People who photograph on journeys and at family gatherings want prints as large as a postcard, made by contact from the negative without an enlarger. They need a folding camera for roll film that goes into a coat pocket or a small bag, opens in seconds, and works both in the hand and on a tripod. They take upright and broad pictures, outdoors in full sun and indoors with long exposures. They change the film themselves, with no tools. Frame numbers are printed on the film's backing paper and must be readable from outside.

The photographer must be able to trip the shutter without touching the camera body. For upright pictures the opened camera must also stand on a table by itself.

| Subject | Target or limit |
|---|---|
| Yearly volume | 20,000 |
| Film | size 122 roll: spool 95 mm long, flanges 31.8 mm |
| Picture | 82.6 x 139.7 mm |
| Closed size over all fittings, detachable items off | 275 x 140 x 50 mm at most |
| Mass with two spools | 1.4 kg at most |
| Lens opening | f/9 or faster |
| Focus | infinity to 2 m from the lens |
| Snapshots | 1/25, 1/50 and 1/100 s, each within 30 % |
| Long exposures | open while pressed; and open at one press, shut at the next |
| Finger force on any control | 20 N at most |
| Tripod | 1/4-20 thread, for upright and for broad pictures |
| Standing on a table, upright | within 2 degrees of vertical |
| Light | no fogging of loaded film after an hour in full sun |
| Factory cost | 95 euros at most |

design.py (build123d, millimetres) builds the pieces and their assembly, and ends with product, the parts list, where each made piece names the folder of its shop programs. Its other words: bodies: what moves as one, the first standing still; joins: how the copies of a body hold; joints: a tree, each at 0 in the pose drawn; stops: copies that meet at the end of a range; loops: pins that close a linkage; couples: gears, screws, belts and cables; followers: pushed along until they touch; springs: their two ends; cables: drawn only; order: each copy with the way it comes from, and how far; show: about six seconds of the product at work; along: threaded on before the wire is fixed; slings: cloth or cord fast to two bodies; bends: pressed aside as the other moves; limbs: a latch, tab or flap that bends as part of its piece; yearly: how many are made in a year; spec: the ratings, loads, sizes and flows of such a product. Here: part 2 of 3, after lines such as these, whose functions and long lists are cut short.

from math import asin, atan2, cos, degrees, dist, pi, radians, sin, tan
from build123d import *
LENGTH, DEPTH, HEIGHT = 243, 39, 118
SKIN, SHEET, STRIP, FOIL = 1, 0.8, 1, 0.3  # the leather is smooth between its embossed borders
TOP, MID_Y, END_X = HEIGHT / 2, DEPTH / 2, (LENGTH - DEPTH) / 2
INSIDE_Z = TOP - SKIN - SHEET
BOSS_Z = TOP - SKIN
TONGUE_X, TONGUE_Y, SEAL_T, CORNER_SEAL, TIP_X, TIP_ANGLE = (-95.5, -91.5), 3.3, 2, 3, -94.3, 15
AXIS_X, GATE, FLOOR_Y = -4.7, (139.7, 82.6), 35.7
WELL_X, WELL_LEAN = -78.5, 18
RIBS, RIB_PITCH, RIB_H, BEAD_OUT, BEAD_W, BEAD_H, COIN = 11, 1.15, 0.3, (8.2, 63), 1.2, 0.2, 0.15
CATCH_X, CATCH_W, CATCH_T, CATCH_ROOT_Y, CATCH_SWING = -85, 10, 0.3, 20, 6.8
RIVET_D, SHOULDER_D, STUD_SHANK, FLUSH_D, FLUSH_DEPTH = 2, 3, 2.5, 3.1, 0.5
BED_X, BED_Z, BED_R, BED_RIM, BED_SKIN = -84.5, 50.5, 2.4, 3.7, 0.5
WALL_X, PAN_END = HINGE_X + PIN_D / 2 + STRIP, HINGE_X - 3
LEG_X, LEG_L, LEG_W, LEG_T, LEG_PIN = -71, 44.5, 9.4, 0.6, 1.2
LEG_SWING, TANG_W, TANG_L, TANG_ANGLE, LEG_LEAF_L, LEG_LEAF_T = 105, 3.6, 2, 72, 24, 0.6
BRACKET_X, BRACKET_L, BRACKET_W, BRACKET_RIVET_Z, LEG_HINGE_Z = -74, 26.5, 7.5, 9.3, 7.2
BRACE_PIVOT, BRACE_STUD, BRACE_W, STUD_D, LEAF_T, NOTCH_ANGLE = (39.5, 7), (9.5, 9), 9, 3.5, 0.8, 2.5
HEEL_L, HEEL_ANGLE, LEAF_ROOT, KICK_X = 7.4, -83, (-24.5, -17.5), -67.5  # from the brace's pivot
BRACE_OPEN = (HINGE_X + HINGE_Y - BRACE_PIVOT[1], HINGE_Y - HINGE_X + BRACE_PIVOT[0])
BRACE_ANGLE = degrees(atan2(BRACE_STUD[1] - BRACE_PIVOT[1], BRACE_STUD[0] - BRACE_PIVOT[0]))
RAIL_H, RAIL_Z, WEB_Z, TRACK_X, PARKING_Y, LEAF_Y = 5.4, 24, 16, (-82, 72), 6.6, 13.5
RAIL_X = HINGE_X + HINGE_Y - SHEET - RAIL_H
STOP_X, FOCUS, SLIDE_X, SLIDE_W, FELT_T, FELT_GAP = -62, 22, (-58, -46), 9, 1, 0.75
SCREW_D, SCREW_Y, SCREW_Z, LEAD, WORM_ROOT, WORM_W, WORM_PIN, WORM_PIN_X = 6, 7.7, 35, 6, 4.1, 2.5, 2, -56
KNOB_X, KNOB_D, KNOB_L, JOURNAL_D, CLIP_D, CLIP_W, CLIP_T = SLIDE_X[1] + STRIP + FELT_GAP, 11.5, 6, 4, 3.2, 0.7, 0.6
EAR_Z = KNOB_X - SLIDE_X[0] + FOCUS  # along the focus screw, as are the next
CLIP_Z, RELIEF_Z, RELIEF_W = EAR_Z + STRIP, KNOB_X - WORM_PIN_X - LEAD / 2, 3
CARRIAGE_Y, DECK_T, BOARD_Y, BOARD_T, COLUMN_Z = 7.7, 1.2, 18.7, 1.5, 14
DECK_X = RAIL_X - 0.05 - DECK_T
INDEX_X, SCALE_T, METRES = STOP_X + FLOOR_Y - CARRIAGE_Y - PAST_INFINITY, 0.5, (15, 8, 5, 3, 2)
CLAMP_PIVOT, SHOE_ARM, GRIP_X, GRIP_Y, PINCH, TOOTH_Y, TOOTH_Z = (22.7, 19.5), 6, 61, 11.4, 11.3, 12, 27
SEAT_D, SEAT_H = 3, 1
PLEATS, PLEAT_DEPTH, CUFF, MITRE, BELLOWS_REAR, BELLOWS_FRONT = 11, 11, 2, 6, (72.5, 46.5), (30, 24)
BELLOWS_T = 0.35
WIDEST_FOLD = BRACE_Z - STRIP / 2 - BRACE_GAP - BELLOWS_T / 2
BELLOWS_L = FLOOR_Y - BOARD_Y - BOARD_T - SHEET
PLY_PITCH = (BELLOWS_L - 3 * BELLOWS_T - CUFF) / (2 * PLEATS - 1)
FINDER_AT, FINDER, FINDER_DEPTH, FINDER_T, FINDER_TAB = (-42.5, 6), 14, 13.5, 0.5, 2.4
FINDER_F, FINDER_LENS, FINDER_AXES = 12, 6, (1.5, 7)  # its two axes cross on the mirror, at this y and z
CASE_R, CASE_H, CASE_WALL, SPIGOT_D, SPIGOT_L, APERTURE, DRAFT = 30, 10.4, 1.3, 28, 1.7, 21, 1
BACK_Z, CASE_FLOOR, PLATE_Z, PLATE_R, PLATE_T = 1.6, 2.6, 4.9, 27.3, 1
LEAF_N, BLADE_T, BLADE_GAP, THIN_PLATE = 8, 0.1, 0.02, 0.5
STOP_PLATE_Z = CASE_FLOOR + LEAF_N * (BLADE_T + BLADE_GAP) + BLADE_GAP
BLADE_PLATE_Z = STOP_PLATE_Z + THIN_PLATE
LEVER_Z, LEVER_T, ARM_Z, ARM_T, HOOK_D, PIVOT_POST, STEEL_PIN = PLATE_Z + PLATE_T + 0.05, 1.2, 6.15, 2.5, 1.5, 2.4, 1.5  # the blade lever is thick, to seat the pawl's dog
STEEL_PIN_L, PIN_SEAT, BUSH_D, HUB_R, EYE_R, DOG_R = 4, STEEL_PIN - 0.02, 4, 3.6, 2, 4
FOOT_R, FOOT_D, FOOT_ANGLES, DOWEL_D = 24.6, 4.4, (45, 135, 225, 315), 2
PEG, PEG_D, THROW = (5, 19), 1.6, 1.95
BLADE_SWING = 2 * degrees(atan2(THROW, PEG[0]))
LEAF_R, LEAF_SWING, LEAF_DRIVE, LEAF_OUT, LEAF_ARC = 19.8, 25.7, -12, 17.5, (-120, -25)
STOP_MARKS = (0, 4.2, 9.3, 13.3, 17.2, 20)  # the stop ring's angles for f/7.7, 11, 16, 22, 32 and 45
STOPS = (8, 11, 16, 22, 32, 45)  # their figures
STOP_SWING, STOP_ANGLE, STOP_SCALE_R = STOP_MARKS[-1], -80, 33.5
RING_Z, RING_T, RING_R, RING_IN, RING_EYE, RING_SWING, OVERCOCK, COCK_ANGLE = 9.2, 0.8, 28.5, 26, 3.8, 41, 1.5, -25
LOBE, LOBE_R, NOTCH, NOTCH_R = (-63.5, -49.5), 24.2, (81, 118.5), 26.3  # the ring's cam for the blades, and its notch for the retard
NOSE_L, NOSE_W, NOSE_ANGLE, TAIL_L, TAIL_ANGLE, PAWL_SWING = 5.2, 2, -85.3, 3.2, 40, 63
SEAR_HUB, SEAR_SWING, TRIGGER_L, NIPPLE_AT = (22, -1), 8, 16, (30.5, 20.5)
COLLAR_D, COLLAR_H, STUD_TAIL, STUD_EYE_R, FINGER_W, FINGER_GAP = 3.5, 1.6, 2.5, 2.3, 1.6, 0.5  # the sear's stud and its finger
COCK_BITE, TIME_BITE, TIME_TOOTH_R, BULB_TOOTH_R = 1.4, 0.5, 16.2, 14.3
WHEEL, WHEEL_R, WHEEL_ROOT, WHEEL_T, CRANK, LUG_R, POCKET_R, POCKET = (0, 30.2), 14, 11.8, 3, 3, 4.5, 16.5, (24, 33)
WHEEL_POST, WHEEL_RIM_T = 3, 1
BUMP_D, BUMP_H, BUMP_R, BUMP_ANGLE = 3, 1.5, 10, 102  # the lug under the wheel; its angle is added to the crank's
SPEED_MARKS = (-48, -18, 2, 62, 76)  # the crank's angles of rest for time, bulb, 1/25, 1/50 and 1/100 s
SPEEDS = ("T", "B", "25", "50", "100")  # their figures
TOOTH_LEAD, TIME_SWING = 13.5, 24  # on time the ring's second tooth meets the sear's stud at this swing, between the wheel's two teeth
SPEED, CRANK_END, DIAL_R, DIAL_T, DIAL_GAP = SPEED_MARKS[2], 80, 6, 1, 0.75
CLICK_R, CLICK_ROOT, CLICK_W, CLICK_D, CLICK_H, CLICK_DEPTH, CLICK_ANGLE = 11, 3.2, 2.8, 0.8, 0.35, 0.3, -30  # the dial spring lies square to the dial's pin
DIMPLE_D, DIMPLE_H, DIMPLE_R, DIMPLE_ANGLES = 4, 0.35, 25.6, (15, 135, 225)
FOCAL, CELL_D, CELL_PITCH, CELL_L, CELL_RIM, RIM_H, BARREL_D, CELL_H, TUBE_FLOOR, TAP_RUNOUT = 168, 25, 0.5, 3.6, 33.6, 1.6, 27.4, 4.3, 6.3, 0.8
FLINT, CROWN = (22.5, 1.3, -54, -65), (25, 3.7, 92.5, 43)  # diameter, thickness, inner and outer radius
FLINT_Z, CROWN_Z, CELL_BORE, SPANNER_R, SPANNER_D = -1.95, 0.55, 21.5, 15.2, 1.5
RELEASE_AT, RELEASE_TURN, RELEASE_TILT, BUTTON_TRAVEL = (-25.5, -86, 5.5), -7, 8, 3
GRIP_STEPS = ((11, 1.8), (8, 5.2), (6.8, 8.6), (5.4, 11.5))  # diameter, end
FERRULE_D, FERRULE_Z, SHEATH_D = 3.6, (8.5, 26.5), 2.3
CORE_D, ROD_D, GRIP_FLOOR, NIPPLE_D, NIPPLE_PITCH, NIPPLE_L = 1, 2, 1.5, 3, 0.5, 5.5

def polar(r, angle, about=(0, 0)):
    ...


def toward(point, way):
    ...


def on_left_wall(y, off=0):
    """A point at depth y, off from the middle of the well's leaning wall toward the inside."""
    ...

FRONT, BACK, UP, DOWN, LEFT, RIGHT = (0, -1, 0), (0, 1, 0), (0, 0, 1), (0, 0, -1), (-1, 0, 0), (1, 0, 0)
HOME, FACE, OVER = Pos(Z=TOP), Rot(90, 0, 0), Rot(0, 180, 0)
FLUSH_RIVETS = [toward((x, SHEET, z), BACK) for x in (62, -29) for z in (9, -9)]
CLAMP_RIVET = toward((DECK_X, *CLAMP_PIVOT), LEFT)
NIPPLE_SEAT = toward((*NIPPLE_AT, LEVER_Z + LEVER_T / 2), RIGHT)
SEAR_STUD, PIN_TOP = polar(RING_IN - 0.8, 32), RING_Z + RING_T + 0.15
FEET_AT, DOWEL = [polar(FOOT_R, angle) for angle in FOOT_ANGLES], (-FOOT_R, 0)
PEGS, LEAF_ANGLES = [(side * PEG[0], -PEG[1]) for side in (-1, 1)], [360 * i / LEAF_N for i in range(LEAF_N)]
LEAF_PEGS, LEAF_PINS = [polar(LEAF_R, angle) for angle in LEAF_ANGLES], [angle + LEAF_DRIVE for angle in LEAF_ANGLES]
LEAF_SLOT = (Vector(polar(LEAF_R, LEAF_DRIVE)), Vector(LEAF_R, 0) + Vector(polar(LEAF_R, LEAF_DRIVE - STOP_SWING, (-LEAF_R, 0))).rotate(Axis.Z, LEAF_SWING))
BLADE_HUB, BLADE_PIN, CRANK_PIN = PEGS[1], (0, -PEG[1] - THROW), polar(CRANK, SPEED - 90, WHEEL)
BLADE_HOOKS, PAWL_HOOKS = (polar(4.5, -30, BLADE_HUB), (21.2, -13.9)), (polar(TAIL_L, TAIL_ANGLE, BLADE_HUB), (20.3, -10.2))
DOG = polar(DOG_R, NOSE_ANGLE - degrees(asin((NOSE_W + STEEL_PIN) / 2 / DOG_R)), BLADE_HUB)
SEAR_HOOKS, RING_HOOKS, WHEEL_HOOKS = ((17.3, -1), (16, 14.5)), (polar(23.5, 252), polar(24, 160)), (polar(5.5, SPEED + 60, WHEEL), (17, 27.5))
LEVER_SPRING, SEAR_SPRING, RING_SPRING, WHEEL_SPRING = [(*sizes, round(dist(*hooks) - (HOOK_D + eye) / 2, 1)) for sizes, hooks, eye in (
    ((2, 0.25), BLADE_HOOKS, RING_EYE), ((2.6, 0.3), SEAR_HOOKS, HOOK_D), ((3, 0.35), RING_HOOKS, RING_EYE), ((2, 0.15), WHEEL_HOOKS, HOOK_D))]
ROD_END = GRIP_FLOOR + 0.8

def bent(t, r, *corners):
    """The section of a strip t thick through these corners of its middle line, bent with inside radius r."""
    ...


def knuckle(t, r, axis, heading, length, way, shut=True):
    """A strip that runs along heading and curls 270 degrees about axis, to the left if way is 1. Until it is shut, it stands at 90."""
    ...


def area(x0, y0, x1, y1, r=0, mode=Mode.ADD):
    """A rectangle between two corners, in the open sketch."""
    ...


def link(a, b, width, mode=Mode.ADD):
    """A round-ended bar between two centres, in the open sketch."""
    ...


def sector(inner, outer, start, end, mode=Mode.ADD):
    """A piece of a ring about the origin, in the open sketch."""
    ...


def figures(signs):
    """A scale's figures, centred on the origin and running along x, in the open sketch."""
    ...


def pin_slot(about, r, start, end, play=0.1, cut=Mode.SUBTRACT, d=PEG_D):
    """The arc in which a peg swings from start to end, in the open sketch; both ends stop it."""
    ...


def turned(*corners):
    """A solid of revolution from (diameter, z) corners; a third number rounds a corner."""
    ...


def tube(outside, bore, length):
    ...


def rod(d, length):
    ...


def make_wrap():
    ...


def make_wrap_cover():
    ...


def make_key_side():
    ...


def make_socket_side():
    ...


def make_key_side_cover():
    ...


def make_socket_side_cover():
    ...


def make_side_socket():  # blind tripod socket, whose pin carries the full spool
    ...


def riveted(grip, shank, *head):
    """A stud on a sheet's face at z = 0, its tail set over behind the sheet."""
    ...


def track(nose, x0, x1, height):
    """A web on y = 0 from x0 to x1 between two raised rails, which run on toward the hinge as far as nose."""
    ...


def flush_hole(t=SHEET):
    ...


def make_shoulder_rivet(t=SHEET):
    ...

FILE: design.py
def make_leg_spring():  # x = 0 under the leg's pin
    low, high = LEG_LEAF_T / 2, 1 + LEG_LEAF_T / 2
    with BuildPart() as part:
        extrude(bent(LEG_LEAF_T, 4 * LEG_LEAF_T, (LEG_LEAF_L + 10, low), (LEG_LEAF_L + 3, low), (LEG_LEAF_L, high), (-3, high)), LEG_W / 2 - 0.2, both=True)
    return part.part


def bracket_outline(inset):
    notch = (LEG_PIN / 2 + LEG_T) * tan(radians(LEG_SWING / 2))
    with BuildSketch() as sketch:
        with Locations((BRACKET_X - LEG_X, 0)):
            SlotOverall(BRACKET_L - 2 * inset, BRACKET_W - 2 * inset, rotation=90)
        area(-notch - inset, -LEG_W / 2 - 0.2 - inset, 5, LEG_W / 2 + 0.2 + inset, mode=Mode.SUBTRACT)
    return sketch.sketch

def bracket_pattern():
    with BuildSketch() as sketch:
        add(bracket_outline(0.8))
        with Locations(*[(BRACKET_X - LEG_X, s * BRACKET_RIVET_Z) for s in (1, -1)]):
            Circle(2.2, mode=Mode.SUBTRACT)
    return sketch.sketch


def make_leg_bracket(shut=True):
    z = LEG_PIN / 2
    with BuildPart() as part:
        with BuildSketch(Plane.XY.offset(z)):
            add(bracket_outline(0))
            area(-0.3, -LEG_HINGE_Z - 0.7, 5, LEG_HINGE_Z + 0.7, mode=Mode.SUBTRACT)
            with Locations(*[(BRACKET_X - LEG_X, s * BRACKET_RIVET_Z) for s in (1, -1)]):
                Circle(RIVET_D / 2 + 0.05, mode=Mode.SUBTRACT)
        extrude(amount=LEG_T)
        with BuildSketch(Plane.XZ.offset(LEG_W / 2 + 0.2), Plane.XZ.offset(-LEG_HINGE_Z)):
            add(knuckle(LEG_T, z, (0, 0), RIGHT, 1, -1, shut))
        extrude(amount=LEG_HINGE_Z - LEG_W / 2 - 0.2)
        extrude(bracket_pattern().moved(Pos(Z=z + LEG_T)), -COIN, mode=Mode.SUBTRACT)
    return part.part


def make_brace():  # at the slot's end a notch snaps over the stud
    shut, end = dist(BRACE_PIVOT, BRACE_STUD), dist(BRACE_OPEN, BRACE_STUD) + 0.1
    notch = polar(end - 0.2, -NOTCH_ANGLE)
    with BuildPart() as part:
        with BuildSketch():
            link((0, 0), (shut, 0), 7)
            link((shut - 2, 0), (end, 0), BRACE_W)
            link((end - 3, notch[1]), (end, notch[1]), BRACE_W)
            link((0, 0), polar(HEEL_L, HEEL_ANGLE), 2.4)
            link((shut - 2, 0), (end - 0.2, 0), STUD_D + 0.2, Mode.SUBTRACT)
            link((end - 0.2, 0), notch, STUD_D + 0.2, Mode.SUBTRACT)
            Circle(SHOULDER_D / 2 + 0.08, mode=Mode.SUBTRACT)
        extrude(amount=STRIP / 2, both=True)
    return part.part


def make_brace_spring():  # the short arm lifts the open brace's heel; the long one bears on the shut brace, and throws the bed out
    low, (left, right) = LEAF_T / 2, LEAF_ROOT
    kick = BRACE_PIVOT[1] + KICK_X * tan(radians(BRACE_ANGLE)) - BRACE_W / 2 - SHEET - low
    with BuildPart() as part:
        extrude(bent(LEAF_T, 4 * LEAF_T, (KICK_X, kick), (left, low), (right, low), (HEEL_L + 1, 3.1)), 4, both=True)
        with BuildSketch(Plane.XZ):
            area(-LENGTH, -4, KICK_X + 4, 4)
            area(KICK_X, -1.5, right, 1.5)
            area(left + 1, -2.6, HEEL_L, 2.6)
            area(3.5, -4, LENGTH, 4)
        extrude(amount=-DEPTH, mode=Mode.INTERSECT)
    return part.part


def make_bed_track():
    with BuildPart() as part:
        add(track(WALL_X - STRIP - 0.2, TRACK_X[1], TRACK_X[0], RAIL_H))
        with BuildSketch(Plane.XZ):  # room for the leg's spring, and for the lens
            area(-LENGTH, 3.5 - WEB_Z, LEG_X + LEG_LEAF_L + 12, WEB_Z - 3.5, 3)
            area(-23, 3.5 - WEB_Z, 56, WEB_Z - 3.5, 3)
        extrude(amount=-STRIP, mode=Mode.SUBTRACT)
        with Locations(*FLUSH_RIVETS):
            Cylinder(RIVET_D / 2 + 0.05, 4, mode=Mode.SUBTRACT)
    return part.part


def make_focus_bracket():  # about the screw's axis; its ears end the slide's travel
    front, rear, base = SLIDE_X[0] - FOCUS - STRIP / 2, SLIDE_X[1] + STRIP / 2, SHEET + STRIP / 2 - SCREW_Y
    with BuildPart() as part:
        extrude(bent(STRIP, 0.6, (front, 5), (front, base), (rear, base), (rear, 5)), SLIDE_W / 2, both=True)
        for x, d in ((front, JOURNAL_D), (rear, SCREW_D)):
            with Locations(toward((x, 0, 0), LEFT)):
                Cylinder(d / 2 + 0.05, 2, mode=Mode.SUBTRACT)
    return part.part


def make_focus_slide(cast=False):  # about the screw's axis; its lug stops the carriage, and its notch takes the clamp lever's tooth
    (x0, x1), w, edge, notch = SLIDE_X, SLIDE_W / 2, RAIL_Z + 2 - SCREW_Z, STOP_X + TOOTH_Y - CARRIAGE_Y + 0.05
    lug, floor = RAIL_Z - 0.7 - SCREW_Z, TOOTH_Z + 0.5 - SCREW_Z
    with BuildPart() as part:
        with BuildSketch(Plane.XZ):
            area(x0, -w, x1, w)
        extrude(amount=w, both=True, taper=DRAFT)
        with BuildSketch(Plane.XZ.offset(w)):  # foot that keeps it from turning
            area(x0 + 1.5, 0.2 - w, x1 - 1.5, w - 0.2)
        extrude(amount=SCREW_Y - SHEET - STRIP - 0.05 - w)
        with BuildSketch(Plane.XZ):
            Polygon((x1 - 1, -w + 0.5), (x0 + 0.5, -w + 0.5), (x0 + 0.5, -w - 0.3), (STOP_X - 2, -w - 0.3), (STOP_X - 2, lug), (STOP_X, lug), (STOP_X, floor),
                    (notch, floor), (notch, edge), (notch + 2.5, edge), align=None)
        extrude(amount=1.3, both=True)
        with Locations(toward((WORM_PIN_X, w, 0), BACK)):
            add(rod(3.6, 1.6))
            if not cast:
                Cylinder(WORM_PIN / 2, w, mode=Mode.SUBTRACT)
        with Locations(toward((x0, 0, 0), LEFT)):
            Cylinder(SCREW_D / 2 + 0.1, 3 * (x1 - x0), mode=Mode.SUBTRACT)
    return part.part


def make_focus_screw(worm=True):  # a quick worm with a knurled knob
    relief, shoulder, end = (RELIEF_Z - RELIEF_W / 2, RELIEF_Z + RELIEF_W / 2), EAR_Z - 0.2, CLIP_Z + CLIP_W + 1.2
    with BuildPart() as turn:
        with BuildSketch(Plane.XZ):
            area(WORM_ROOT / 2, -WORM_W / 2, SCREW_D / 2 + 0.5, WORM_W / 2)
        sweep(path=Edge.make_helix(LEAD, LEAD, SCREW_D / 2), is_frenet=True)
    with BuildPart() as part:
        add(turned((0, -KNOB_L), (KNOB_D - 1, -KNOB_L), (KNOB_D, 0.5 - KNOB_L), (KNOB_D, 0), (SCREW_D, 0), (SCREW_D, relief[0]), (JOURNAL_D, relief[0]), (JOURNAL_D, relief[1]),
                   (SCREW_D, relief[1]), (SCREW_D, shoulder), (JOURNAL_D, shoulder), (JOURNAL_D, CLIP_Z), (CLIP_D, CLIP_Z), (CLIP_D, CLIP_Z + CLIP_W),
                   (JOURNAL_D, CLIP_Z + CLIP_W), (JOURNAL_D, end), (0, end)))
        for i in range(worm * round((end - RELIEF_Z) / LEAD)):
            add(turn.part.moved(Pos(Z=RELIEF_Z + i * LEAD)), mode=Mode.SUBTRACT)
    return part.part


def make_knob_felt():  # squeezed by a quarter, it takes up the worm's end play and brakes it
    return tube(KNOB_D - 1.5, SCREW_D + 0.2, FELT_T)


def scale_pattern():
    with BuildSketch() as sketch:
        with Locations((0, -1.4), *[(-FOCAL ** 2 / (1000 * metres - FOCAL), -1.4) for metres in METRES]):
            Rectangle(0.35, 3.4)
        with Locations((0, 1.8)):  # infinity is an 8 on its side; the others are read from behind the camera
            figures("8")
        for metres in METRES:
            with Locations(Pos(-FOCAL ** 2 / (1000 * metres - FOCAL), 1.8) * Rot(0, 0, 90)):
                figures(str(metres))
    return sketch.sketch


def make_scale():  # ticks for infinity and each distance, read at the carriage's rear edge
    with BuildPart() as part:
        with BuildSketch():
            area(-FOCUS, -3.5, 3, 3.5, 1)
        extrude(amount=SCALE_T)
        extrude(scale_pattern().moved(Pos(Z=SCALE_T)), -COIN, mode=Mode.SUBTRACT)
    return part.part


# ---- Carriage

def make_carriage():
    top, lip, z = DECK_X + DECK_T / 2, RAIL_X + STRIP + 0.15 + DECK_T / 2, RAIL_Z + 0.4 + DECK_T / 2
    with BuildPart() as part:
        with BuildSketch(Plane.XZ.offset(-CARRIAGE_Y)):
            add(bent(DECK_T, (lip - top - DECK_T) / 2, (lip, 4 - RAIL_Z), (lip, -z), (top, -z), (top, z), (lip, z), (lip, RAIL_Z - 4)))
        extrude(amount=CARRIAGE_Y - FLOOR_Y)
        with BuildSketch(Plane.XZ.offset(-CLAMP_PIVOT[0] - SHOE_ARM - 2.5)):  # window for the clamp's shoe
            area(0, RAIL_Z - 1.5, WALL_X, TOP)
            area(RAIL_X, 0, WALL_X, TOP)
        extrude(amount=6, mode=Mode.SUBTRACT)
        with Locations((top, CARRIAGE_Y, 0)):  # room for the bed's lip at the nearest focus
            Box(2 * DECK_T, 7, CATCH_W + 5, mode=Mode.SUBTRACT)
        with Locations(CLAMP_RIVET):
            add(flush_hole(DECK_T), mode=Mode.SUBTRACT)
    return part.part


def make_clamp_rivet():
    return make_shoulder_rivet(DECK_T)


def emboss(t, d=SEAT_D, h=SEAT_H):
    """An embossed peg on a face at z = 0, and the pit behind it."""
    peg = turned((0, 0), (d + 2 * h, 0), (d, h), (0, h))
    return peg, peg.moved(Pos(Z=-t))

def make_standard():
    foot, y, root = DECK_X - BOARD_T / 2, BOARD_Y + BOARD_T / 2, GRIP_X - 7.5
    with BuildSketch() as notch:  # its ends stop the finder's tab, a quarter turn apart
        area(-FINDER, -FINDER, FINDER_TAB / 2, FINDER_TAB / 2)
        Circle(FINDER / 2 - 1.8, mode=Mode.SUBTRACT)
    with BuildPart() as part:
        extrude(bent(BOARD_T, BOARD_T, (foot, 28), (foot, y), (root, y)), COLUMN_Z, both=True)
        with BuildSketch(Plane.XZ.offset(-BOARD_Y)):
            Polygon((AXIS_X + 20, -CASE_R), (root, -COLUMN_Z), (root, COLUMN_Z), (AXIS_X + 20, CASE_R), align=None)
            with Locations((AXIS_X, 0)):
                RectangleRounded(2 * CASE_R, 2 * CASE_R, 10)
            link((AXIS_X, FINDER_AT[1]), (AXIS_X + FINDER_AT[0], FINDER_AT[1]), FINDER)
            with Locations((AXIS_X, 0)):
                Circle(SPIGOT_D / 2 + 0.1, mode=Mode.SUBTRACT)
                with Locations(FINDER_AT):
                    Circle(RIVET_D / 2 + 0.05, mode=Mode.SUBTRACT)
                    add(notch.sketch, mode=Mode.SUBTRACT)
                with Locations(DOWEL):
                    Circle(DOWEL_D / 2 + 0.15, mode=Mode.SUBTRACT)
        extrude(amount=-BOARD_T)
        grip = -COLUMN_Z - 1.5 * BOARD_T
        with BuildSketch(Plane.YZ.offset(GRIP_X)):
            add(bent(BOARD_T, BOARD_T, (y, 0), (y, grip), (GRIP_Y - 4.8, grip)))
        extrude(amount=4.5, both=True)
        with Locations((GRIP_X, GRIP_Y, grip + BOARD_T / 2)):
            for shape, mode in zip(emboss(BOARD_T), (Mode.ADD, Mode.SUBTRACT)):
                add(shape, mode=mode)
    return part.part


def make_clamp_lever():
    x, grip, (y, z) = DECK_X - 0.05 - STRIP / 2, COLUMN_Z + BOARD_T + STRIP / 2, CLAMP_PIVOT
    with BuildPart() as part:
        with BuildSketch(Plane.YZ.offset(x)):
            area(GRIP_Y - 4.8, grip + 1.6, y + SHOE_ARM + 2, RAIL_Z - 1)
            area(y - 5.2, COLUMN_Z + 0.75, y + 3, z)
            Polygon((TOOTH_Y, z), (TOOTH_Y, TOOTH_Z), (TOOTH_Y - 1.8, TOOTH_Z), (TOOTH_Y - 4, z), align=None)  # drops into the focus slide's notch
            with Locations(CLAMP_PIVOT):
                Circle(SHOULDER_D / 2 + 0.08, mode=Mode.SUBTRACT)
        extrude(amount=STRIP / 2, both=True)
        with BuildSketch(Plane.XZ.offset(-GRIP_Y)):
            add(bent(STRIP, 0.6, (x, z), (x, grip), (GRIP_X - 4.5, grip)))
        extrude(amount=4.8, both=True)
        with BuildSketch(Plane.XZ.offset(-y - SHOE_ARM)):  # the shoe bears on the rail's edge
            add(bent(STRIP, 0.6, (x, z), (x, RAIL_Z + STRIP / 2), (RAIL_X + 1.8, RAIL_Z + STRIP / 2)))
        extrude(amount=2, both=True)
        with Locations(toward((GRIP_X, GRIP_Y, grip - STRIP / 2), DOWN)):
            for shape, mode in zip(emboss(STRIP), (Mode.ADD, Mode.SUBTRACT)):
                add(shape, mode=mode)
    return part.part

def creases():
    """Each crease of the folded bellows: its half sizes, and the heights of the plies beside it.
    Where one pair of walls folds out the other folds in, so every crease has the girth of the cone, and it opens by bending alone."""
    plies = [BELLOWS_T / 2 + z for z in (0, *[CUFF + i * PLY_PITCH for i in range(2 * PLEATS)], BELLOWS_L - BELLOWS_T)]
    for i, heights in enumerate(zip(plies, plies[1:])):
        share = i / (2 * PLEATS)
        swing = min(PLEAT_DEPTH / 2, share * (BELLOWS_REAR[0] - BELLOWS_FRONT[0])) * (-1) ** i * (share < 1)  # the first pleats are shallower
        long, short = (rear + share * (front - rear) for rear, front in zip(BELLOWS_REAR, BELLOWS_FRONT))
        swing = max(swing, short - WIDEST_FOLD)  # and to clear the braces
        yield [long + swing, short - swing], heights


def pleats(side, outer):
    """The section through the folded bellows in x (side 0) or y (side 1), with or without its wall."""
    corners = [(0, BELLOWS_T / 2), *[(sizes[side], z) for sizes, heights in creases() for z in heights], (0, BELLOWS_L - BELLOWS_T / 2)]
    with BuildSketch() as section:
        Polygon(*corners, align=None)
        add(bent(BELLOWS_T, (PLY_PITCH - BELLOWS_T) / 2, *corners), mode=Mode.ADD if outer else Mode.SUBTRACT)
        mirror(about=Plane.YZ)
    return section.sketch


def bellows_block(outer, sections=pleats):
    """The solid shape of the folded bellows: its outside or its inside."""
    with BuildPart() as part:
        for sizes, (low, high) in creases():
            with BuildSketch(Plane.XY.offset(low - BELLOWS_T / 2)) as outline:
                Rectangle(*[2 * size + 2 * BELLOWS_T for size in sizes])
                chamfer(outline.vertices(), MITRE + 1.4 * BELLOWS_T * (not outer))
            extrude(amount=high - low + BELLOWS_T)
        for side, plane in enumerate((Plane.XZ, Plane.YZ)):
            extrude(plane * sections(side, outer), LENGTH / 2, both=True, mode=Mode.INTERSECT)
    return part.part


def bellows_mouths():
    with BuildPart() as rear:
        Box(*GATE, 2 * BELLOWS_T + 0.2)
    with BuildPart() as front:
        with Locations((0, 0, BELLOWS_L)):
            Cylinder(CELL_RIM / 2 + 1, 2 * BELLOWS_T + 0.2)
    return [rear.part, front.part]


def make_bellows():
    with BuildPart() as part:
        add(bellows_block(True))
        add([bellows_block(False), *bellows_mouths()], mode=Mode.SUBTRACT)
    return part.part


def make_bellows_plate():  # the rear cell clamps it to the standard, metal on metal; the bellows is glued round the cell
    with BuildPart() as part:
        with BuildSketch():
            RectangleRounded(2 * BELLOWS_FRONT[0] - 6, 2 * BELLOWS_FRONT[1] - 2, 12)
            Circle(SPIGOT_D / 2 + 0.1, mode=Mode.SUBTRACT)
        extrude(amount=SHEET)
    return part.part


def make_finder():  # looks along z, and is viewed from +y; the sloping edges of its sides seat the mirror
    t, half, (y, z) = FINDER_T, (FINDER - FINDER_T) / 2, FINDER_AXES
    long, short = (round(size * FINDER_F / FOCAL, 1) for size in GATE)
    with BuildPart() as part:
        with BuildSketch(Plane.XY.offset(3.5)):
            add(bent(t, t, (-half, -half), (-half, half), (half, half), (half, -half)))
        extrude(amount=FINDER_DEPTH - 5)
        split(bisect_by=Plane((0, y, z), z_dir=(0, 1, 1)))
        with BuildSketch(Plane.YZ):
            add(bent(t, t, (-4, t / 2), (half, t / 2), (half, FINDER_DEPTH - t / 2), (-4, FINDER_DEPTH - t / 2)))
        extrude(amount=half - 1.2, both=True)
        with BuildSketch(Plane.XZ):  # the tab runs in the standard's notch
            add(bent(t, t, (-4, t / 2), (0.25 - half, t / 2), (0.25 - half, -FELT_GAP - 1.3)))
        extrude(amount=FINDER_TAB / 2, both=True)
        with Locations((0, 0, t)):
            Cylinder(SHOULDER_D / 2 + 0.05, 2, mode=Mode.SUBTRACT)
        with Locations((0, y, FINDER_DEPTH)):
            Cylinder(FINDER_LENS / 2 + 0.05, 2, mode=Mode.SUBTRACT)
        with Locations((0, half, z)):
            Box(long, 2, short, mode=Mode.SUBTRACT)
            Box(short, 2, long, mode=Mode.SUBTRACT)
    return part.part


def make_friction_washer():  # felt, squeezed by a quarter behind the finder
    return tube(7, SHOULDER_D + 0.2, FELT_T)


def make_finder_rivet(grip=BOARD_T, neck=FELT_GAP + FINDER_T):  # its shoulder sets the squeeze of the friction washer
    return riveted(grip, RIVET_D, (SHOULDER_D, 0), (SHOULDER_D, neck), (5, neck), (5, neck + 0.7, 0.3))


def lens(d, edge, crown):
    with BuildPart() as part:
        with BuildSketch(Plane.XZ):
            with BuildLine():
                Polyline((0, edge + crown), (0, 0), (d / 2, 0), (d / 2, edge))
                TangentArc((0, edge + crown), (d / 2, edge), tangent=(1, 0))
            make_face()
        revolve()
    return part.part


def make_mirror():
    with BuildPart() as part:
        Box(FINDER, 11, 1, align=(Align.CENTER, Align.CENTER, Align.MAX))
    return part.part


# ---- Shutter

def pin(at, d, z0, z1, mode=Mode.ADD):
    """A cast pin or hole, with draft if it is long, in the open part."""
    with BuildPart() as part:
        with BuildSketch(Plane.XY.offset(z0)):
            with Locations(at):
                Circle(d / 2)
        extrude(amount=z1 - z0, taper=1 if abs(z1 - z0) > 3 else 0)
    return add(part.part, mode=mode)


def pocket(grow=0):
    """The outlines of the rooms for the retard wheel and for the sear's finger."""
    with BuildSketch() as wheel:
        with Locations(WHEEL):
            Circle(POCKET_R + grow)
    with BuildSketch() as finger:
        area(0, 12, POCKET[0] + grow, POCKET[1] + grow, 2 + grow)
    return [wheel.sketch, finger.sketch]


def make_shutter_case(cast=False):
    bore, plate, ring, ledge, rim = CELL_D - 1.2 * cast, 2 * PLATE_R + 0.1, 2 * RING_R + 0.2, RING_Z - 0.05, PLATE_Z + PLATE_T
    with BuildPart() as part:
        pin((0, 0), 2 * CASE_R, BACK_Z, CASE_H)
        for wall in pocket(CASE_WALL):
            extrude(wall.moved(Pos(Z=BACK_Z)), CASE_H - BACK_Z, taper=DRAFT)
        with BuildSketch(Plane.XY.offset(BACK_Z)):  # lug for the cable release
            area(POCKET[0] - 2, NIPPLE_AT[1] - 3, NIPPLE_AT[0] + 0.08, NIPPLE_AT[1] + 3, 0.5)
        extrude(amount=CASE_H - BACK_Z, taper=DRAFT)
        for room in pocket():
            extrude(room.moved(Pos(Z=CASE_H)), CASE_FLOOR - CASE_H, taper=DRAFT, mode=Mode.SUBTRACT)
        pin((0, 0), 2 * CASE_R - 0.1, CASE_FLOOR, rim)
        add(turned((0, -SPIGOT_L), (SPIGOT_D, -SPIGOT_L), (SPIGOT_D, 0), (SPIGOT_D + 3, 0), (SPIGOT_D + 3, BACK_Z), (0, BACK_Z)))
        add(turned((0, -SPIGOT_L), (bore + 0.15 * cast, -SPIGOT_L), (bore + 0.15 * cast, BACK_Z), (bore, CASE_FLOOR), (plate, CASE_FLOOR), (plate + 0.2, ledge), (ring, ledge),
                   (ring, CASE_H), (0, CASE_H)), mode=Mode.SUBTRACT)
        with BuildSketch(Plane.XY.offset(BACK_Z)):  # scale of stops
            sector(CASE_R - 1, STOP_SCALE_R, STOP_ANGLE - STOP_SWING - 4, STOP_ANGLE + 4)
        extrude(amount=CASE_FLOOR - BACK_Z)
        with BuildSketch(Plane.XY.offset(CASE_FLOOR)):
            for mark, stop in zip(STOP_MARKS, STOPS):
                with Locations(Rot(0, 0, STOP_ANGLE - mark)):
                    area(STOP_SCALE_R - 0.8, -0.2, STOP_SCALE_R - 0.3, 0.2)
                with Locations(Rot(0, 0, STOP_ANGLE - mark) * Pos(X=STOP_SCALE_R - 2.1) * Rot(0, 0, 180)):
                    figures(str(stop))
        extrude(amount=-COIN, mode=Mode.SUBTRACT)
        with BuildSketch(Plane.XY.offset(BACK_Z)):  # for the stop ring's pins
            for angle in LEAF_PINS:
                pin_slot((0, 0), LEAF_R, angle - STOP_SWING, angle, cut=Mode.ADD)
        extrude(amount=CASE_FLOOR - BACK_Z, mode=Mode.SUBTRACT)
        with BuildSketch(Plane.XY.offset(rim)):  # its sides stop the trigger
            with Locations(*[Pos(SEAR_HUB) * Rot(0, 0, angle) for angle in (0, SEAR_SWING + 0.5)]):
                area(3, -1.38, TRIGGER_L, 1.38)
        extrude(amount=CASE_H - rim, taper=-DRAFT, mode=Mode.SUBTRACT)
        with BuildSketch(Plane.XY.offset(ledge)):  # its ends stop the master ring, which is cocked past the sear
            sector(RING_IN, CASE_R + 2, COCK_ANGLE - RING_SWING, COCK_ANGLE + OVERCOCK)
            for angle in (COCK_ANGLE - RING_SWING, COCK_ANGLE + OVERCOCK):
                link(polar(RING_IN, angle), polar(CASE_R + 2, angle), 4)
        extrude(amount=2, mode=Mode.SUBTRACT)
        pin(DOWEL, DOWEL_D, BACK_Z, 0.2 - BOARD_T)  # keeps the shutter from turning on the standard
        for at in FEET_AT:
            pin(at, FOOT_D, BACK_Z, 0)
            pin(at, FOOT_D, CASE_FLOOR, STOP_PLATE_Z)
        for at in LEAF_PEGS:
            pin(at, PEG_D, CASE_FLOOR, BLADE_PLATE_Z - 0.1)
        pin(WHEEL, WHEEL_POST, CASE_FLOOR, RING_Z + 0.5)
        pin(WHEEL_HOOKS[1], HOOK_D, CASE_FLOOR, rim - 0.1)  # for the wheel's spring
        if not cast:
            with Locations(*[(*at, STOP_PLATE_Z) for at in FEET_AT]):
                Hole(1, STOP_PLATE_Z)
            with Locations(NIPPLE_SEAT):
                Hole(NIPPLE_D / 2, NIPPLE_AT[0] - POCKET[0] + 0.3)
    return part.part


def thin_plate(pegs):
    """A plate between case and bearing plate, in whose holes these pegs end, in the open sketch."""
    with BuildSketch() as sketch:
        Circle(PLATE_R)
        Circle(APERTURE / 2, mode=Mode.SUBTRACT)
        with Locations(*FEET_AT):
            Circle(1.05, mode=Mode.SUBTRACT)
        with Locations(*pegs):
            Circle(PEG_D / 2 + 0.1, mode=Mode.SUBTRACT)
    return add(sketch.sketch)


def make_stop_plate():  # keeps the leaves of the iris on their pins
    with BuildPart() as part:
        with BuildSketch():
            thin_plate(LEAF_PEGS)
            for angle in LEAF_PINS:
                pin_slot((0, 0), LEAF_R, angle - STOP_SWING - 1, angle + 1, 0.2)
        extrude(amount=THIN_PLATE)
    return part.part


def make_blade_plate():  # keeps the blades on their pins
    with BuildPart() as part:
        with BuildSketch():
            thin_plate(PEGS)
            pin_slot(BLADE_HUB, dist(BLADE_HUB, BLADE_PIN), 175 - BLADE_SWING / 2, 183 + BLADE_SWING / 2, 0.2)
        extrude(amount=THIN_PLATE)
    return part.part


def make_bearing_plate(cast=False):
    top, neck, tapped = PLATE_Z + PLATE_T, CELL_D + 3.5, TUBE_FLOOR + TAP_RUNOUT
    bore = [(CELL_D - 1, CASE_H), (CELL_D - 1.4, TUBE_FLOOR - 0.3)] if cast else [(CELL_D, CASE_H), (CELL_D, tapped), (CELL_D - CELL_PITCH, tapped), (CELL_D - CELL_PITCH, TUBE_FLOOR)]
    with BuildPart() as part:
        add(turned((APERTURE + 1, PLATE_Z), (2 * PLATE_R, PLATE_Z), (2 * PLATE_R, top), (neck + 0.2, top), (neck, CASE_H), *bore, (APERTURE + 1, top)))
        pin(BLADE_HUB, PIVOT_POST, top, RING_Z + RING_T)
        pin(SEAR_HUB, PIVOT_POST, top, CASE_H - 0.1)
        for at, end in ((BLADE_HOOKS[1], RING_Z - 0.1), (PAWL_HOOKS[1], CASE_H - 0.1), (SEAR_HOOKS[1], CASE_H - 0.1)):  # ring and cover keep the springs' loops on
            pin(at, HOOK_D, top, end)
        pin(RING_HOOKS[1], HOOK_D + 0.1, top, CASE_H + SHEET)  # also keeps the cover from turning
        for at in PEGS:
            pin(at, PEG_D, PLATE_Z, BLADE_PLATE_Z + 0.1)
        for at in FEET_AT:
            pin(at, FOOT_D, PLATE_Z, BLADE_PLATE_Z + THIN_PLATE)
        with Locations(*[(*at, top) for at in FEET_AT]):
            CounterSinkHole(1.1, 2.25, 3, 90)
        with BuildSketch(Plane.XY.offset(PLATE_Z)):  # its ends stop the blade lever
            pin_slot(BLADE_HUB, dist(BLADE_HUB, BLADE_PIN), 178 - BLADE_SWING / 2, 180 + BLADE_SWING / 2, cut=Mode.ADD, d=STEEL_PIN)
        extrude(amount=PLATE_T, mode=Mode.SUBTRACT)
    return part.part


def speed_ticks():
    with BuildSketch() as sketch:
        for mark, speed in zip(SPEED_MARKS, SPEEDS):
            with Locations(Pos(WHEEL) * Rot(0, 0, mark + 80)):
                area(2 * DIAL_R, -0.2, 2 * DIAL_R + 1, 0.2)
            with Locations(Pos(WHEEL) * Rot(0, 0, mark + 80) * Pos(X=2 * DIAL_R + 3.1)):
                figures(speed)
    return sketch.sketch


def make_shutter_cover():  # its dimples keep the master ring and the pawl down, with 0.05 of play
    with BuildPart() as part:
        with BuildSketch():
            Circle(CASE_R)
            add(pocket(CASE_WALL))
            Circle(CELL_D / 2 + 0.1, mode=Mode.SUBTRACT)
            for at, d in ((RING_HOOKS[1], HOOK_D + 0.1), (WHEEL, RIVET_D + 0.1)):
                with Locations(at):
                    Circle(d / 2, mode=Mode.SUBTRACT)
            pin_slot(WHEEL, LUG_R, SPEED_MARKS[0] + 60, SPEED_MARKS[-1] + 60)
            for mark in SPEED_MARKS:  # for the dial spring's pips
                with Locations(WHEEL), PolarLocations(CLICK_R, 2, mark + CLICK_ANGLE):
                    Circle(CLICK_D / 2 + CLICK_DEPTH, mode=Mode.SUBTRACT)
        extrude(amount=SHEET)
        with Locations(*[Pos(at) * OVER for at in (BLADE_HUB, *[polar(DIMPLE_R, angle) for angle in DIMPLE_ANGLES])]):
            for shape, mode in zip(emboss(SHEET, DIMPLE_D, DIMPLE_H), (Mode.ADD, Mode.SUBTRACT)):
                add(shape, mode=mode)
        extrude(speed_ticks().moved(Pos(Z=SHEET)), -COIN, mode=Mode.SUBTRACT)
    return part.part


def make_blade():  # about its peg
    drive = Vector(PEG[0], -THROW)
    with BuildPart() as part:
        with BuildSketch():
            with Locations(PEG):
                Circle(APERTURE / 2 + 1.5)
            Polygon((1.5, -1.5), (6, 4), (6, 16), (-6.5, 22), (-2.1, -0.6), align=None)
            with Locations(Pos(PEG[0] + 1, APERTURE / 2) * Rot(0, 0, -4)):  # the blades overlap most where their play is greatest
                area(0, -10, 30, 30, mode=Mode.SUBTRACT)
            link((0, 0), drive, 4.4)
            link(drive * 0.84, drive * 1.03, STEEL_PIN + 0.1, Mode.SUBTRACT)
            Circle(PEG_D / 2 + 0.05, mode=Mode.SUBTRACT)
        extrude(amount=BLADE_T / 2, both=True)
    return part.part


def make_stop_leaf():  # a leaf of the iris, about the lens axis, drawn open; the stop ring's pin swings it in about its peg
    peg, (near, far) = (LEAF_R, 0), LEAF_SLOT
    with BuildPart() as part:
        with BuildSketch():
            sector(APERTURE / 2, LEAF_OUT, *LEAF_ARC)
            link(peg, far, 4.4)
            Polygon(peg, polar(APERTURE / 2, LEAF_ARC[1]), polar(LEAF_OUT - 0.5, -45), far, align=None)
            Circle(APERTURE / 2 + 0.1, mode=Mode.SUBTRACT)
            link(near + (near - far) * 0.04, far + (far - near) * 0.04, PEG_D + 0.1, Mode.SUBTRACT)
            with Locations(peg):
                Circle(PEG_D / 2 + 0.05, mode=Mode.SUBTRACT)
        extrude(amount=BLADE_T)
    return part.part


def make_stop_ring():  # turns behind the case, and covers the slots that its pins run in
    with BuildPart() as part:
        with BuildSketch(Plane.XY.offset(BACK_Z)):
            Circle(FOOT_R - FOOT_D / 2 - 0.2)
            link((0, 0), polar(STOP_SCALE_R + 2.6, STOP_ANGLE), 4)
            Circle(SPIGOT_D / 2 + 1.6, mode=Mode.SUBTRACT)
        extrude(amount=-SHEET)
        with BuildSketch(Plane.XY.offset(BACK_Z)):  # knob and pointer
            Polygon(*[polar(STOP_SCALE_R + r, STOP_ANGLE + a) for r, a in ((0.2, 0), (2.6, -2.8), (4, 0), (2.6, 2.8))], align=None)
        extrude(amount=2.8)
        for angle in LEAF_PINS:
            pin(polar(LEAF_R, angle), PEG_D, BACK_Z, BLADE_PLATE_Z - 0.1)
    return part.part


def make_stop_felt():  # squeezed by a fifth between the standard and the stop ring
    return tube(SPIGOT_D + 10, SPIGOT_D + 3.4, FELT_T)


def lever(hub, eyes, drilled):
    """A stamped lever's hub and its eyes, with the reamed holes for bush and pins, in the open sketch."""
    with BuildSketch() as sketch:
        with Locations(hub):
            Circle(HUB_R)
        with Locations(*eyes):
            Circle(EYE_R)
    add(sketch.sketch)
    for at, d in [(hub, BUSH_D), *[(eye, PIN_SEAT) for eye in eyes]] * drilled:
        with BuildSketch() as hole:
            with Locations(at):
                Circle(d / 2)
        add(hole.sketch, mode=Mode.SUBTRACT)


def make_lever_bush():  # pressed into sear and blade lever, it keeps them square on their posts
    d, bore, length = BUSH_D + 0.03, PIVOT_POST + 0.1, RING_Z - 0.05 - LEVER_Z
    return turned((bore, 0), (d - 0.1, 0), (d, 0.15), (d, length), (bore, length))

def make_blade_lever(drilled=True):  # one pin reaches down through the blades, and the other up as the pawl's dog
    with BuildPart() as part:
        with BuildSketch(Plane.XY.offset(ARM_Z)):
            for end in (BLADE_PIN, BLADE_HOOKS[0]):
                link(BLADE_HUB, end, RING_EYE)
            lever(BLADE_HUB, (BLADE_PIN, DOG), drilled)
            if drilled:
                with Locations(BLADE_HOOKS[0]):
                    Circle(0.6, mode=Mode.SUBTRACT)
        extrude(amount=ARM_T)
    return part.part


def make_pawl():  # the running ring drives it against the blade lever's dog; while the ring is cocked it swings idly the other way
    with BuildPart() as part:
        with BuildSketch():
            link(BLADE_HUB, polar(NOSE_L, NOSE_ANGLE, BLADE_HUB), NOSE_W)
            link(BLADE_HUB, PAWL_HOOKS[0], 3.2)
            with Locations(BLADE_HUB):
                Circle(2.4)
                Circle(PIVOT_POST / 2 + 0.03, mode=Mode.SUBTRACT)
            with Locations(PAWL_HOOKS[0]):
                Circle(0.55, mode=Mode.SUBTRACT)
        extrude(amount=RING_T)
    return part.part


def make_sear(drilled=True):  # worked by its trigger or by the release; on time and bulb its finger stops the retard wheel
    elbow, (x, y), z = (SEAR_HUB[0], WHEEL[1]), polar(TRIGGER_L, 0, SEAR_HUB), LEVER_Z + LEVER_T / 2
    with BuildPart() as part:
        with BuildSketch(Plane.XY.offset(LEVER_Z)):
            link(SEAR_HUB, elbow, 2.8)
            link(SEAR_HOOKS[0], (x - 2, y), 2.8)
            link(elbow, (TIME_TOOTH_R + FINGER_GAP + FINGER_W / 2, WHEEL[1]), FINGER_W)
            with Locations(SEAR_STUD):
                Circle(STUD_EYE_R)
            lever(SEAR_HUB, [SEAR_HOOKS[0]], drilled)
        extrude(amount=LEVER_T)
        if drilled:
            with Locations(Pos(*SEAR_STUD, LEVER_Z) * OVER):
                CounterSinkHole(STEEL_PIN / 2 + 0.05, STUD_TAIL / 2, LEVER_T, 90)
        with BuildSketch(Plane.YZ.offset(x + 1.5)):  # thumb piece
            add(bent(LEVER_T, LEVER_T, (y + 1.4, z), (y - 4.4, z), (y - 4.4, CASE_H + SHEET)))
        extrude(amount=-5.5)
    return part.part


def make_sear_stud():  # its hard tip holds the master ring; its collar stands on the sear, and its soft tail is set flush in a countersink
    tip, cone = PIN_TOP - LEVER_Z - LEVER_T, (STUD_TAIL - STEEL_PIN) / 2
    return turned((0, -LEVER_T), (STUD_TAIL, -LEVER_T), (STEEL_PIN, cone - LEVER_T), (STEEL_PIN, 0), (COLLAR_D, 0), (COLLAR_D, COLLAR_H, 0.3),
                  (STEEL_PIN, COLLAR_H, 0.3), (STEEL_PIN, tip, 0.2), (0, tip))

def make_retard_wheel(cast=False):  # with the blades open, the ring has to throw its crank round from where the dial has set it
    under = WHEEL_T - WHEEL_RIM_T
    with BuildPart() as part:  # the post's draft gives the bore its play
        with BuildSketch(Plane.XY.offset(LEVER_Z)):
            for mark, tip in zip(SPEED_MARKS, (TIME_TOOTH_R, BULB_TOOTH_R)):  # a long tooth for time, and a short one for bulb
                with Locations(Pos(WHEEL) * Rot(0, 0, SPEED - mark - TOOTH_LEAD)):
                    area(WHEEL_ROOT - 1, -0.8, tip, 0.8, 0.2)
        extrude(amount=WHEEL_T)
        with Locations((*WHEEL, LEVER_Z)):  # the sear's finger passes under the rim, also when the sear tilts in its play
            add(turned((WHEEL_POST, 0), (2 * WHEEL_ROOT, 0), (2 * WHEEL_ROOT, under, 0.4), (2 * WHEEL_R, under), (2 * WHEEL_R, WHEEL_T), (WHEEL_POST, WHEEL_T)))
        pin(WHEEL_HOOKS[0], HOOK_D, LEVER_Z, CASE_FLOOR + 0.2)
        pin(polar(BUMP_R, SPEED + BUMP_ANGLE, WHEEL), BUMP_D, LEVER_Z, LEVER_Z - BUMP_H)  # ends the wheel's run on the case's wall
        pin(polar(LUG_R, SPEED + 60 + 2 * degrees(asin(PEG_D / 2 / LUG_R)), WHEEL), PEG_D, LEVER_Z + WHEEL_T, CASE_H - 0.5)  # meets the dial's pin, and stays below the cover's slot
        if not cast:
            with Locations(CRANK_PIN):
                Cylinder(PIN_SEAT / 2, 3 * CASE_H, mode=Mode.SUBTRACT)
    return part.part


def make_speed_dial():  # its pin is the rest of the retard wheel
    z = CASE_H + SHEET + DIAL_GAP
    with BuildPart() as part:
        with BuildSketch(Plane.XY.offset(z)):
            with Locations(Pos(WHEEL) * Rot(0, 0, SPEED + 80)):
                Circle(DIAL_R)
                Polygon((0, -3.5), (2 * DIAL_R, -0.6), (2 * DIAL_R, 0.6), (0, 3.5), align=None)
                Circle(SHOULDER_D / 2 + 0.05, mode=Mode.SUBTRACT)
        extrude(amount=DIAL_T)
        pin(polar(1.5 * DIAL_R, SPEED + 80, WHEEL), 2.4, z + DIAL_T, z + 2.5)
        pin(polar(LUG_R, SPEED + 60, WHEEL), PEG_D, z, RING_Z)
    return part.part


def make_dial_spring():  # turned by the dial's pin; at each speed its pips click into the cover, and hold the dial when the wheel falls back on it
    high, foot = DIAL_GAP - FOIL / 2, CLICK_H - CLICK_DEPTH
    slope = degrees(atan2(DIAL_GAP - FOIL - foot, CLICK_R - CLICK_ROOT))
    x, low = polar(CLICK_R, -slope, (CLICK_ROOT, high))
    with BuildPart() as part:
        with BuildSketch(Plane.XZ):
            add(bent(FOIL, 4 * FOIL, (-x, low), (-CLICK_ROOT, high), (CLICK_ROOT, high), (x, low)))
        extrude(amount=CLICK_R, both=True)
        with BuildSketch(Plane.XY.offset(-FOIL)):
            link((-CLICK_R, 0), (CLICK_R, 0), CLICK_W)
            link((0, 0), (0, LUG_R), PEG_D + 2)
            Circle(SHOULDER_D)
            Circle(SHOULDER_D / 2 + 0.05, mode=Mode.SUBTRACT)
            with Locations((0, LUG_R)):
                Circle(PEG_D / 2 + 0.05, mode=Mode.SUBTRACT)
        extrude(amount=2 * DIAL_GAP, mode=Mode.INTERSECT)
        with Locations(*[Rot(0, 0, turn) * Pos(CLICK_R, 0, foot) * Rot(0, slope, 0) * OVER for turn in (0, 180)]):
            for shape, mode in zip(emboss(FOIL, CLICK_D, CLICK_H), (Mode.ADD, Mode.SUBTRACT)):
                add(shape, mode=mode)
    return part.part


def make_dial_rivet():  # its shoulder sets the preload of the dial spring
    return make_finder_rivet(SHEET, DIAL_GAP + DIAL_T)


def make_master_ring():
    square = degrees(atan2(SEAR_STUD[1] - SEAR_HUB[1], SEAR_STUD[0] - SEAR_HUB[0]))
    bite = polar(STEEL_PIN / 2 + 0.01, square, SEAR_STUD)
    with BuildPart() as part:
        with BuildSketch():
            Circle(RING_R)
            Circle(RING_IN, mode=Mode.SUBTRACT)
            sector(LOBE_R, RING_R, *LOBE)
            sector(LOBE_R, RING_R, NOTCH[0] - 4, NOTCH[1] + 4)
            sector(NOTCH_R, CASE_R, *NOTCH, Mode.SUBTRACT)
            for swing, depth in ((0, COCK_BITE), (TIME_SWING, TIME_BITE)):  # the first tooth holds it cocked; on time the second, lower one holds the blades open until the next press
                with Locations(Rot(0, 0, swing)):
                    Polygon(polar(depth, square + 90, bite), polar(1.5, square - 90, bite), polar(RING_IN + 0.5, 48), align=None)
            link(polar(RING_R - 0.4, COCK_ANGLE), polar(CASE_R + 3, COCK_ANGLE), 4)
            link(RING_HOOKS[0], Vector(RING_HOOKS[0]).normalized() * RING_IN, RING_EYE)
            with Locations(RING_HOOKS[0]):
                Circle(0.6, mode=Mode.SUBTRACT)
        extrude(amount=RING_T)
    return part.part


def sag(r, d):
    return r - r * (1 - (d / 2 / r) ** 2) ** 0.5


def glass(d, t, inner, outer):
    """A lens from z = 0 to t on its axis. A face with a negative radius is hollow, and has a flat land."""
    clear = d if inner > 0 else CELL_BORE
    low, high = sag(inner, clear), t - sag(outer, clear)
    with BuildPart() as part:
        with BuildSketch(Plane.XZ):
            with BuildLine():
                Line((0, 0), (0, t))
                TangentArc((0, 0), (clear / 2, low), tangent=(1, 0))
                TangentArc((0, t), (clear / 2, high), tangent=(1, 0))
                Polyline(*dict.fromkeys([(clear / 2, low), (d / 2, low), (d / 2, high), (clear / 2, high)]))
            make_face()
        revolve()
    return part.part


def make_lens_cell(drilled=True):  # a pin spanner turns it by the holes in its rim
    inner, outer = FLINT[0] + 0.1, CROWN[0] + 0.1
    flint, crown = round(FLINT_Z + sag(FLINT[2], CELL_BORE), 2), round(CROWN_Z + sag(CROWN[2], inner), 2)
    with BuildPart() as part:
        add(turned((CELL_BORE, -CELL_L), (CELL_D - 0.6, -CELL_L), (CELL_D, 0.3 - CELL_L), (CELL_D, -0.9), (CELL_D - 0.8, -0.9), (CELL_D - 0.8, 0), (CELL_RIM, 0), (CELL_RIM, RIM_H, 0.4),
                   (BARREL_D, RIM_H), (BARREL_D, CELL_H, 0.4), (outer, CELL_H), (outer, crown), (inner, crown), (inner, flint), (CELL_BORE, flint)))
        if drilled:
            with Locations((SPANNER_R, 0, RIM_H), (-SPANNER_R, 0, RIM_H)):
                Hole(SPANNER_D / 2, RIM_H)
    return part.part


# ---- Cable release

def make_nipple():
    return turned((CORE_D + 0.2, -NIPPLE_L), (2.4, -NIPPLE_L), (NIPPLE_D, 0.3 - NIPPLE_L), (NIPPLE_D, -1.3), (2.3, -1.3), (2.3, 0), (4.6, 0), (4.6, 3), (3.4, 5),
                  (SHEATH_D, 5), (SHEATH_D, 2), (CORE_D + 0.2, 1.7))


def make_release_grip():  # its four steps are knurled
    (d0, z0), (d1, z1), (d2, z2), (d3, z3) = GRIP_STEPS
    return turned((ROD_D + 0.1, 0), (d0, 0, 0.7), (d0, z0, 0.7), (d1, z0), (d1, z1, 0.4), (d2, z1), (d2, z2, 0.4), (d3, z2), (d3, z3, 0.4), (FERRULE_D + 0.1, z3),
                  (FERRULE_D + 0.1, GRIP_FLOOR), (ROD_D + 0.1, GRIP_FLOOR))


def make_release_rod():  # its head stays in the grip, and pushes the cable's core
    return turned((0, -BUTTON_TRAVEL - 1.8), (ROD_D, -BUTTON_TRAVEL - 1.8), (ROD_D, GRIP_FLOOR), (3.5, GRIP_FLOOR), (3.5, ROD_END), (0, ROD_END))


def make_release_button():
    return turned((ROD_D + 0.05, -1.8), (7, -1.8, 0.8), (7, 0, 0.6), (ROD_D + 0.05, 0))


def make_ferrule():
    return tube(FERRULE_D, SHEATH_D + 0.1, FERRULE_Z[1] - FERRULE_Z[0])


def make_sleeve():
    return tube(FERRULE_D + 1, FERRULE_D, 8)


# ---- Standard parts

def rivet(d, grip):
    with BuildPart() as part:
        with BuildSketch(Plane.XZ):
            with BuildLine():
                Polyline((0.875 * d, 0), (d / 2, 0), (d / 2, -grip), (0.875 * d, -grip))
                top = TangentArc((0, 0.6 * d), (0.875 * d, 0), tangent=(1, 0))
                tail = TangentArc((0, -grip - 0.6 * d), (0.875 * d, -grip), tangent=(1, 0))
                Line(top @ 0, tail @ 0)
            make_face()
        revolve()
    return part.part


def e_clip(groove_d, outside, t):
    with BuildPart() as part:
        add(tube(outside, groove_d, t))
        with Locations((outside / 2, 0)):
            Box(outside, 0.8 * groove_d, 4 * t, mode=Mode.SUBTRACT)
    return part.part


def make_screw():
    with BuildPart() as part:
        add(turned((0, -5), (2, -5), (2, -1.24), (4.48, 0), (0, 0)))
        with BuildSketch():
            RegularPolygon(0.65, 6, major_radius=False)
        extrude(amount=-0.8, mode=Mode.SUBTRACT)
    return part.part


def between(hooks, z, spring):
    """The place of a spring that pulls between two hooks of the shutter."""
    way = Vector(hooks[1]) - Vector(hooks[0])
    return toward(Vector(*hooks[1], z) - way.normalized() * (spring[2] + HOOK_D / 2), way)


KEY = HOME * Pos(-END_X, MID_Y, BOSS_Z)
SIDES = [HOME * Pos(Y=MID_Y), HOME * Pos(Y=MID_Y) * OVER]
SPOOL_SPRINGS = [HOME * Pos(-END_X, MID_Y, -INSIDE_Z), HOME * Pos(END_X, MID_Y, INSIDE_Z) * OVER]
LEG = HOME * Pos(LEG_X, LEG_PIN / 2 - BED_SKIN) * FACE
WORM = HOME * Pos(0, SCREW_Y, SCREW_Z)
SCREW = WORM * Plane((KNOB_X, 0, 0), FRONT, LEFT).location
LENS = HOME * Pos(AXIS_X, BOARD_Y) * FACE
CELLS = [LENS * Pos(Z=CASE_H + SHEET), LENS * Pos(Z=-BOARD_T - SHEET) * OVER]
FINDER_BOX = LENS * Pos(*FINDER_AT, FELT_GAP)
NIPPLE = LENS * NIPPLE_SEAT
RELEASE = Pos(RELEASE_AT) * Rot(0, 0, RELEASE_TURN) * Rot(0, 90 + RELEASE_TILT, 0)
DIAL = LENS * Pos(*WHEEL, CASE_H + SHEET)
LEAVES = [LENS * Rot(0, 0, angle) * Pos(Z=CASE_FLOOR + BLADE_GAP + i * (BLADE_T + BLADE_GAP)) for i, angle in enumerate(LEAF_ANGLES)]
BLADES = [LENS * Pos(*peg, PLATE_Z - (1.5 - i) * (BLADE_T + 2 * BLADE_GAP)) * Rot(0, 180 * i, 0) for i, peg in enumerate(PEGS)]
SHUTTER_PINS = [*[(*at, PIN_TOP - STEEL_PIN_L) for at in (SEAR_HOOKS[0], CRANK_PIN, DOG)], (*BLADE_PIN, PLATE_Z - 0.7)]
CORNERS = [HOME * Pos(*on_left_wall(FLOOR_Y / 2 + 1.8, SHEET / 2)) * Rot(0, 0, -WELL_LEAN), HOME * Pos(WALL_X - CORNER_SEAL, FLOOR_Y / 2 + 0.6)]
SHUTTER_SPRINGS = [(name, LENS * between(hooks, z, sizes), sizes, body) for name, hooks, z, sizes, body in (
    ("Master spring-1", RING_HOOKS, RING_Z - 0.4, RING_SPRING, "master ring"), ("Lever spring-1", BLADE_HOOKS, ARM_Z + ARM_T / 2, LEVER_SPRING, "blade lever"),
    ("Lever spring-2", PAWL_HOOKS, RING_Z + 0.1, LEVER_SPRING, "pawl"), ("Sear spring-1", SEAR_HOOKS, LEVER_Z + LEVER_T + 1.4, SEAR_SPRING, "sear"),
    ("Wheel spring-1", WHEEL_HOOKS, CASE_FLOOR + 1.6, WHEEL_SPRING, "retard"))]

if __name__ == "__main__":
    assembly = Compound(children=[
        HOME * make_wrap(),  # Wrap-1
        SIDES[0] * make_key_side(),  # Key side-1
        SIDES[1] * make_socket_side(),  # Socket side-1
        HOME * make_wrap_cover(),  # Wrap cover-1
        SIDES[0] * make_key_side_cover(),  # Key side cover-1
        SIDES[1] * make_socket_side_cover(),  # Socket side cover-1
        HOME * Pos(END_X, MID_Y, -BOSS_Z) * make_side_socket(),  # Side socket-1
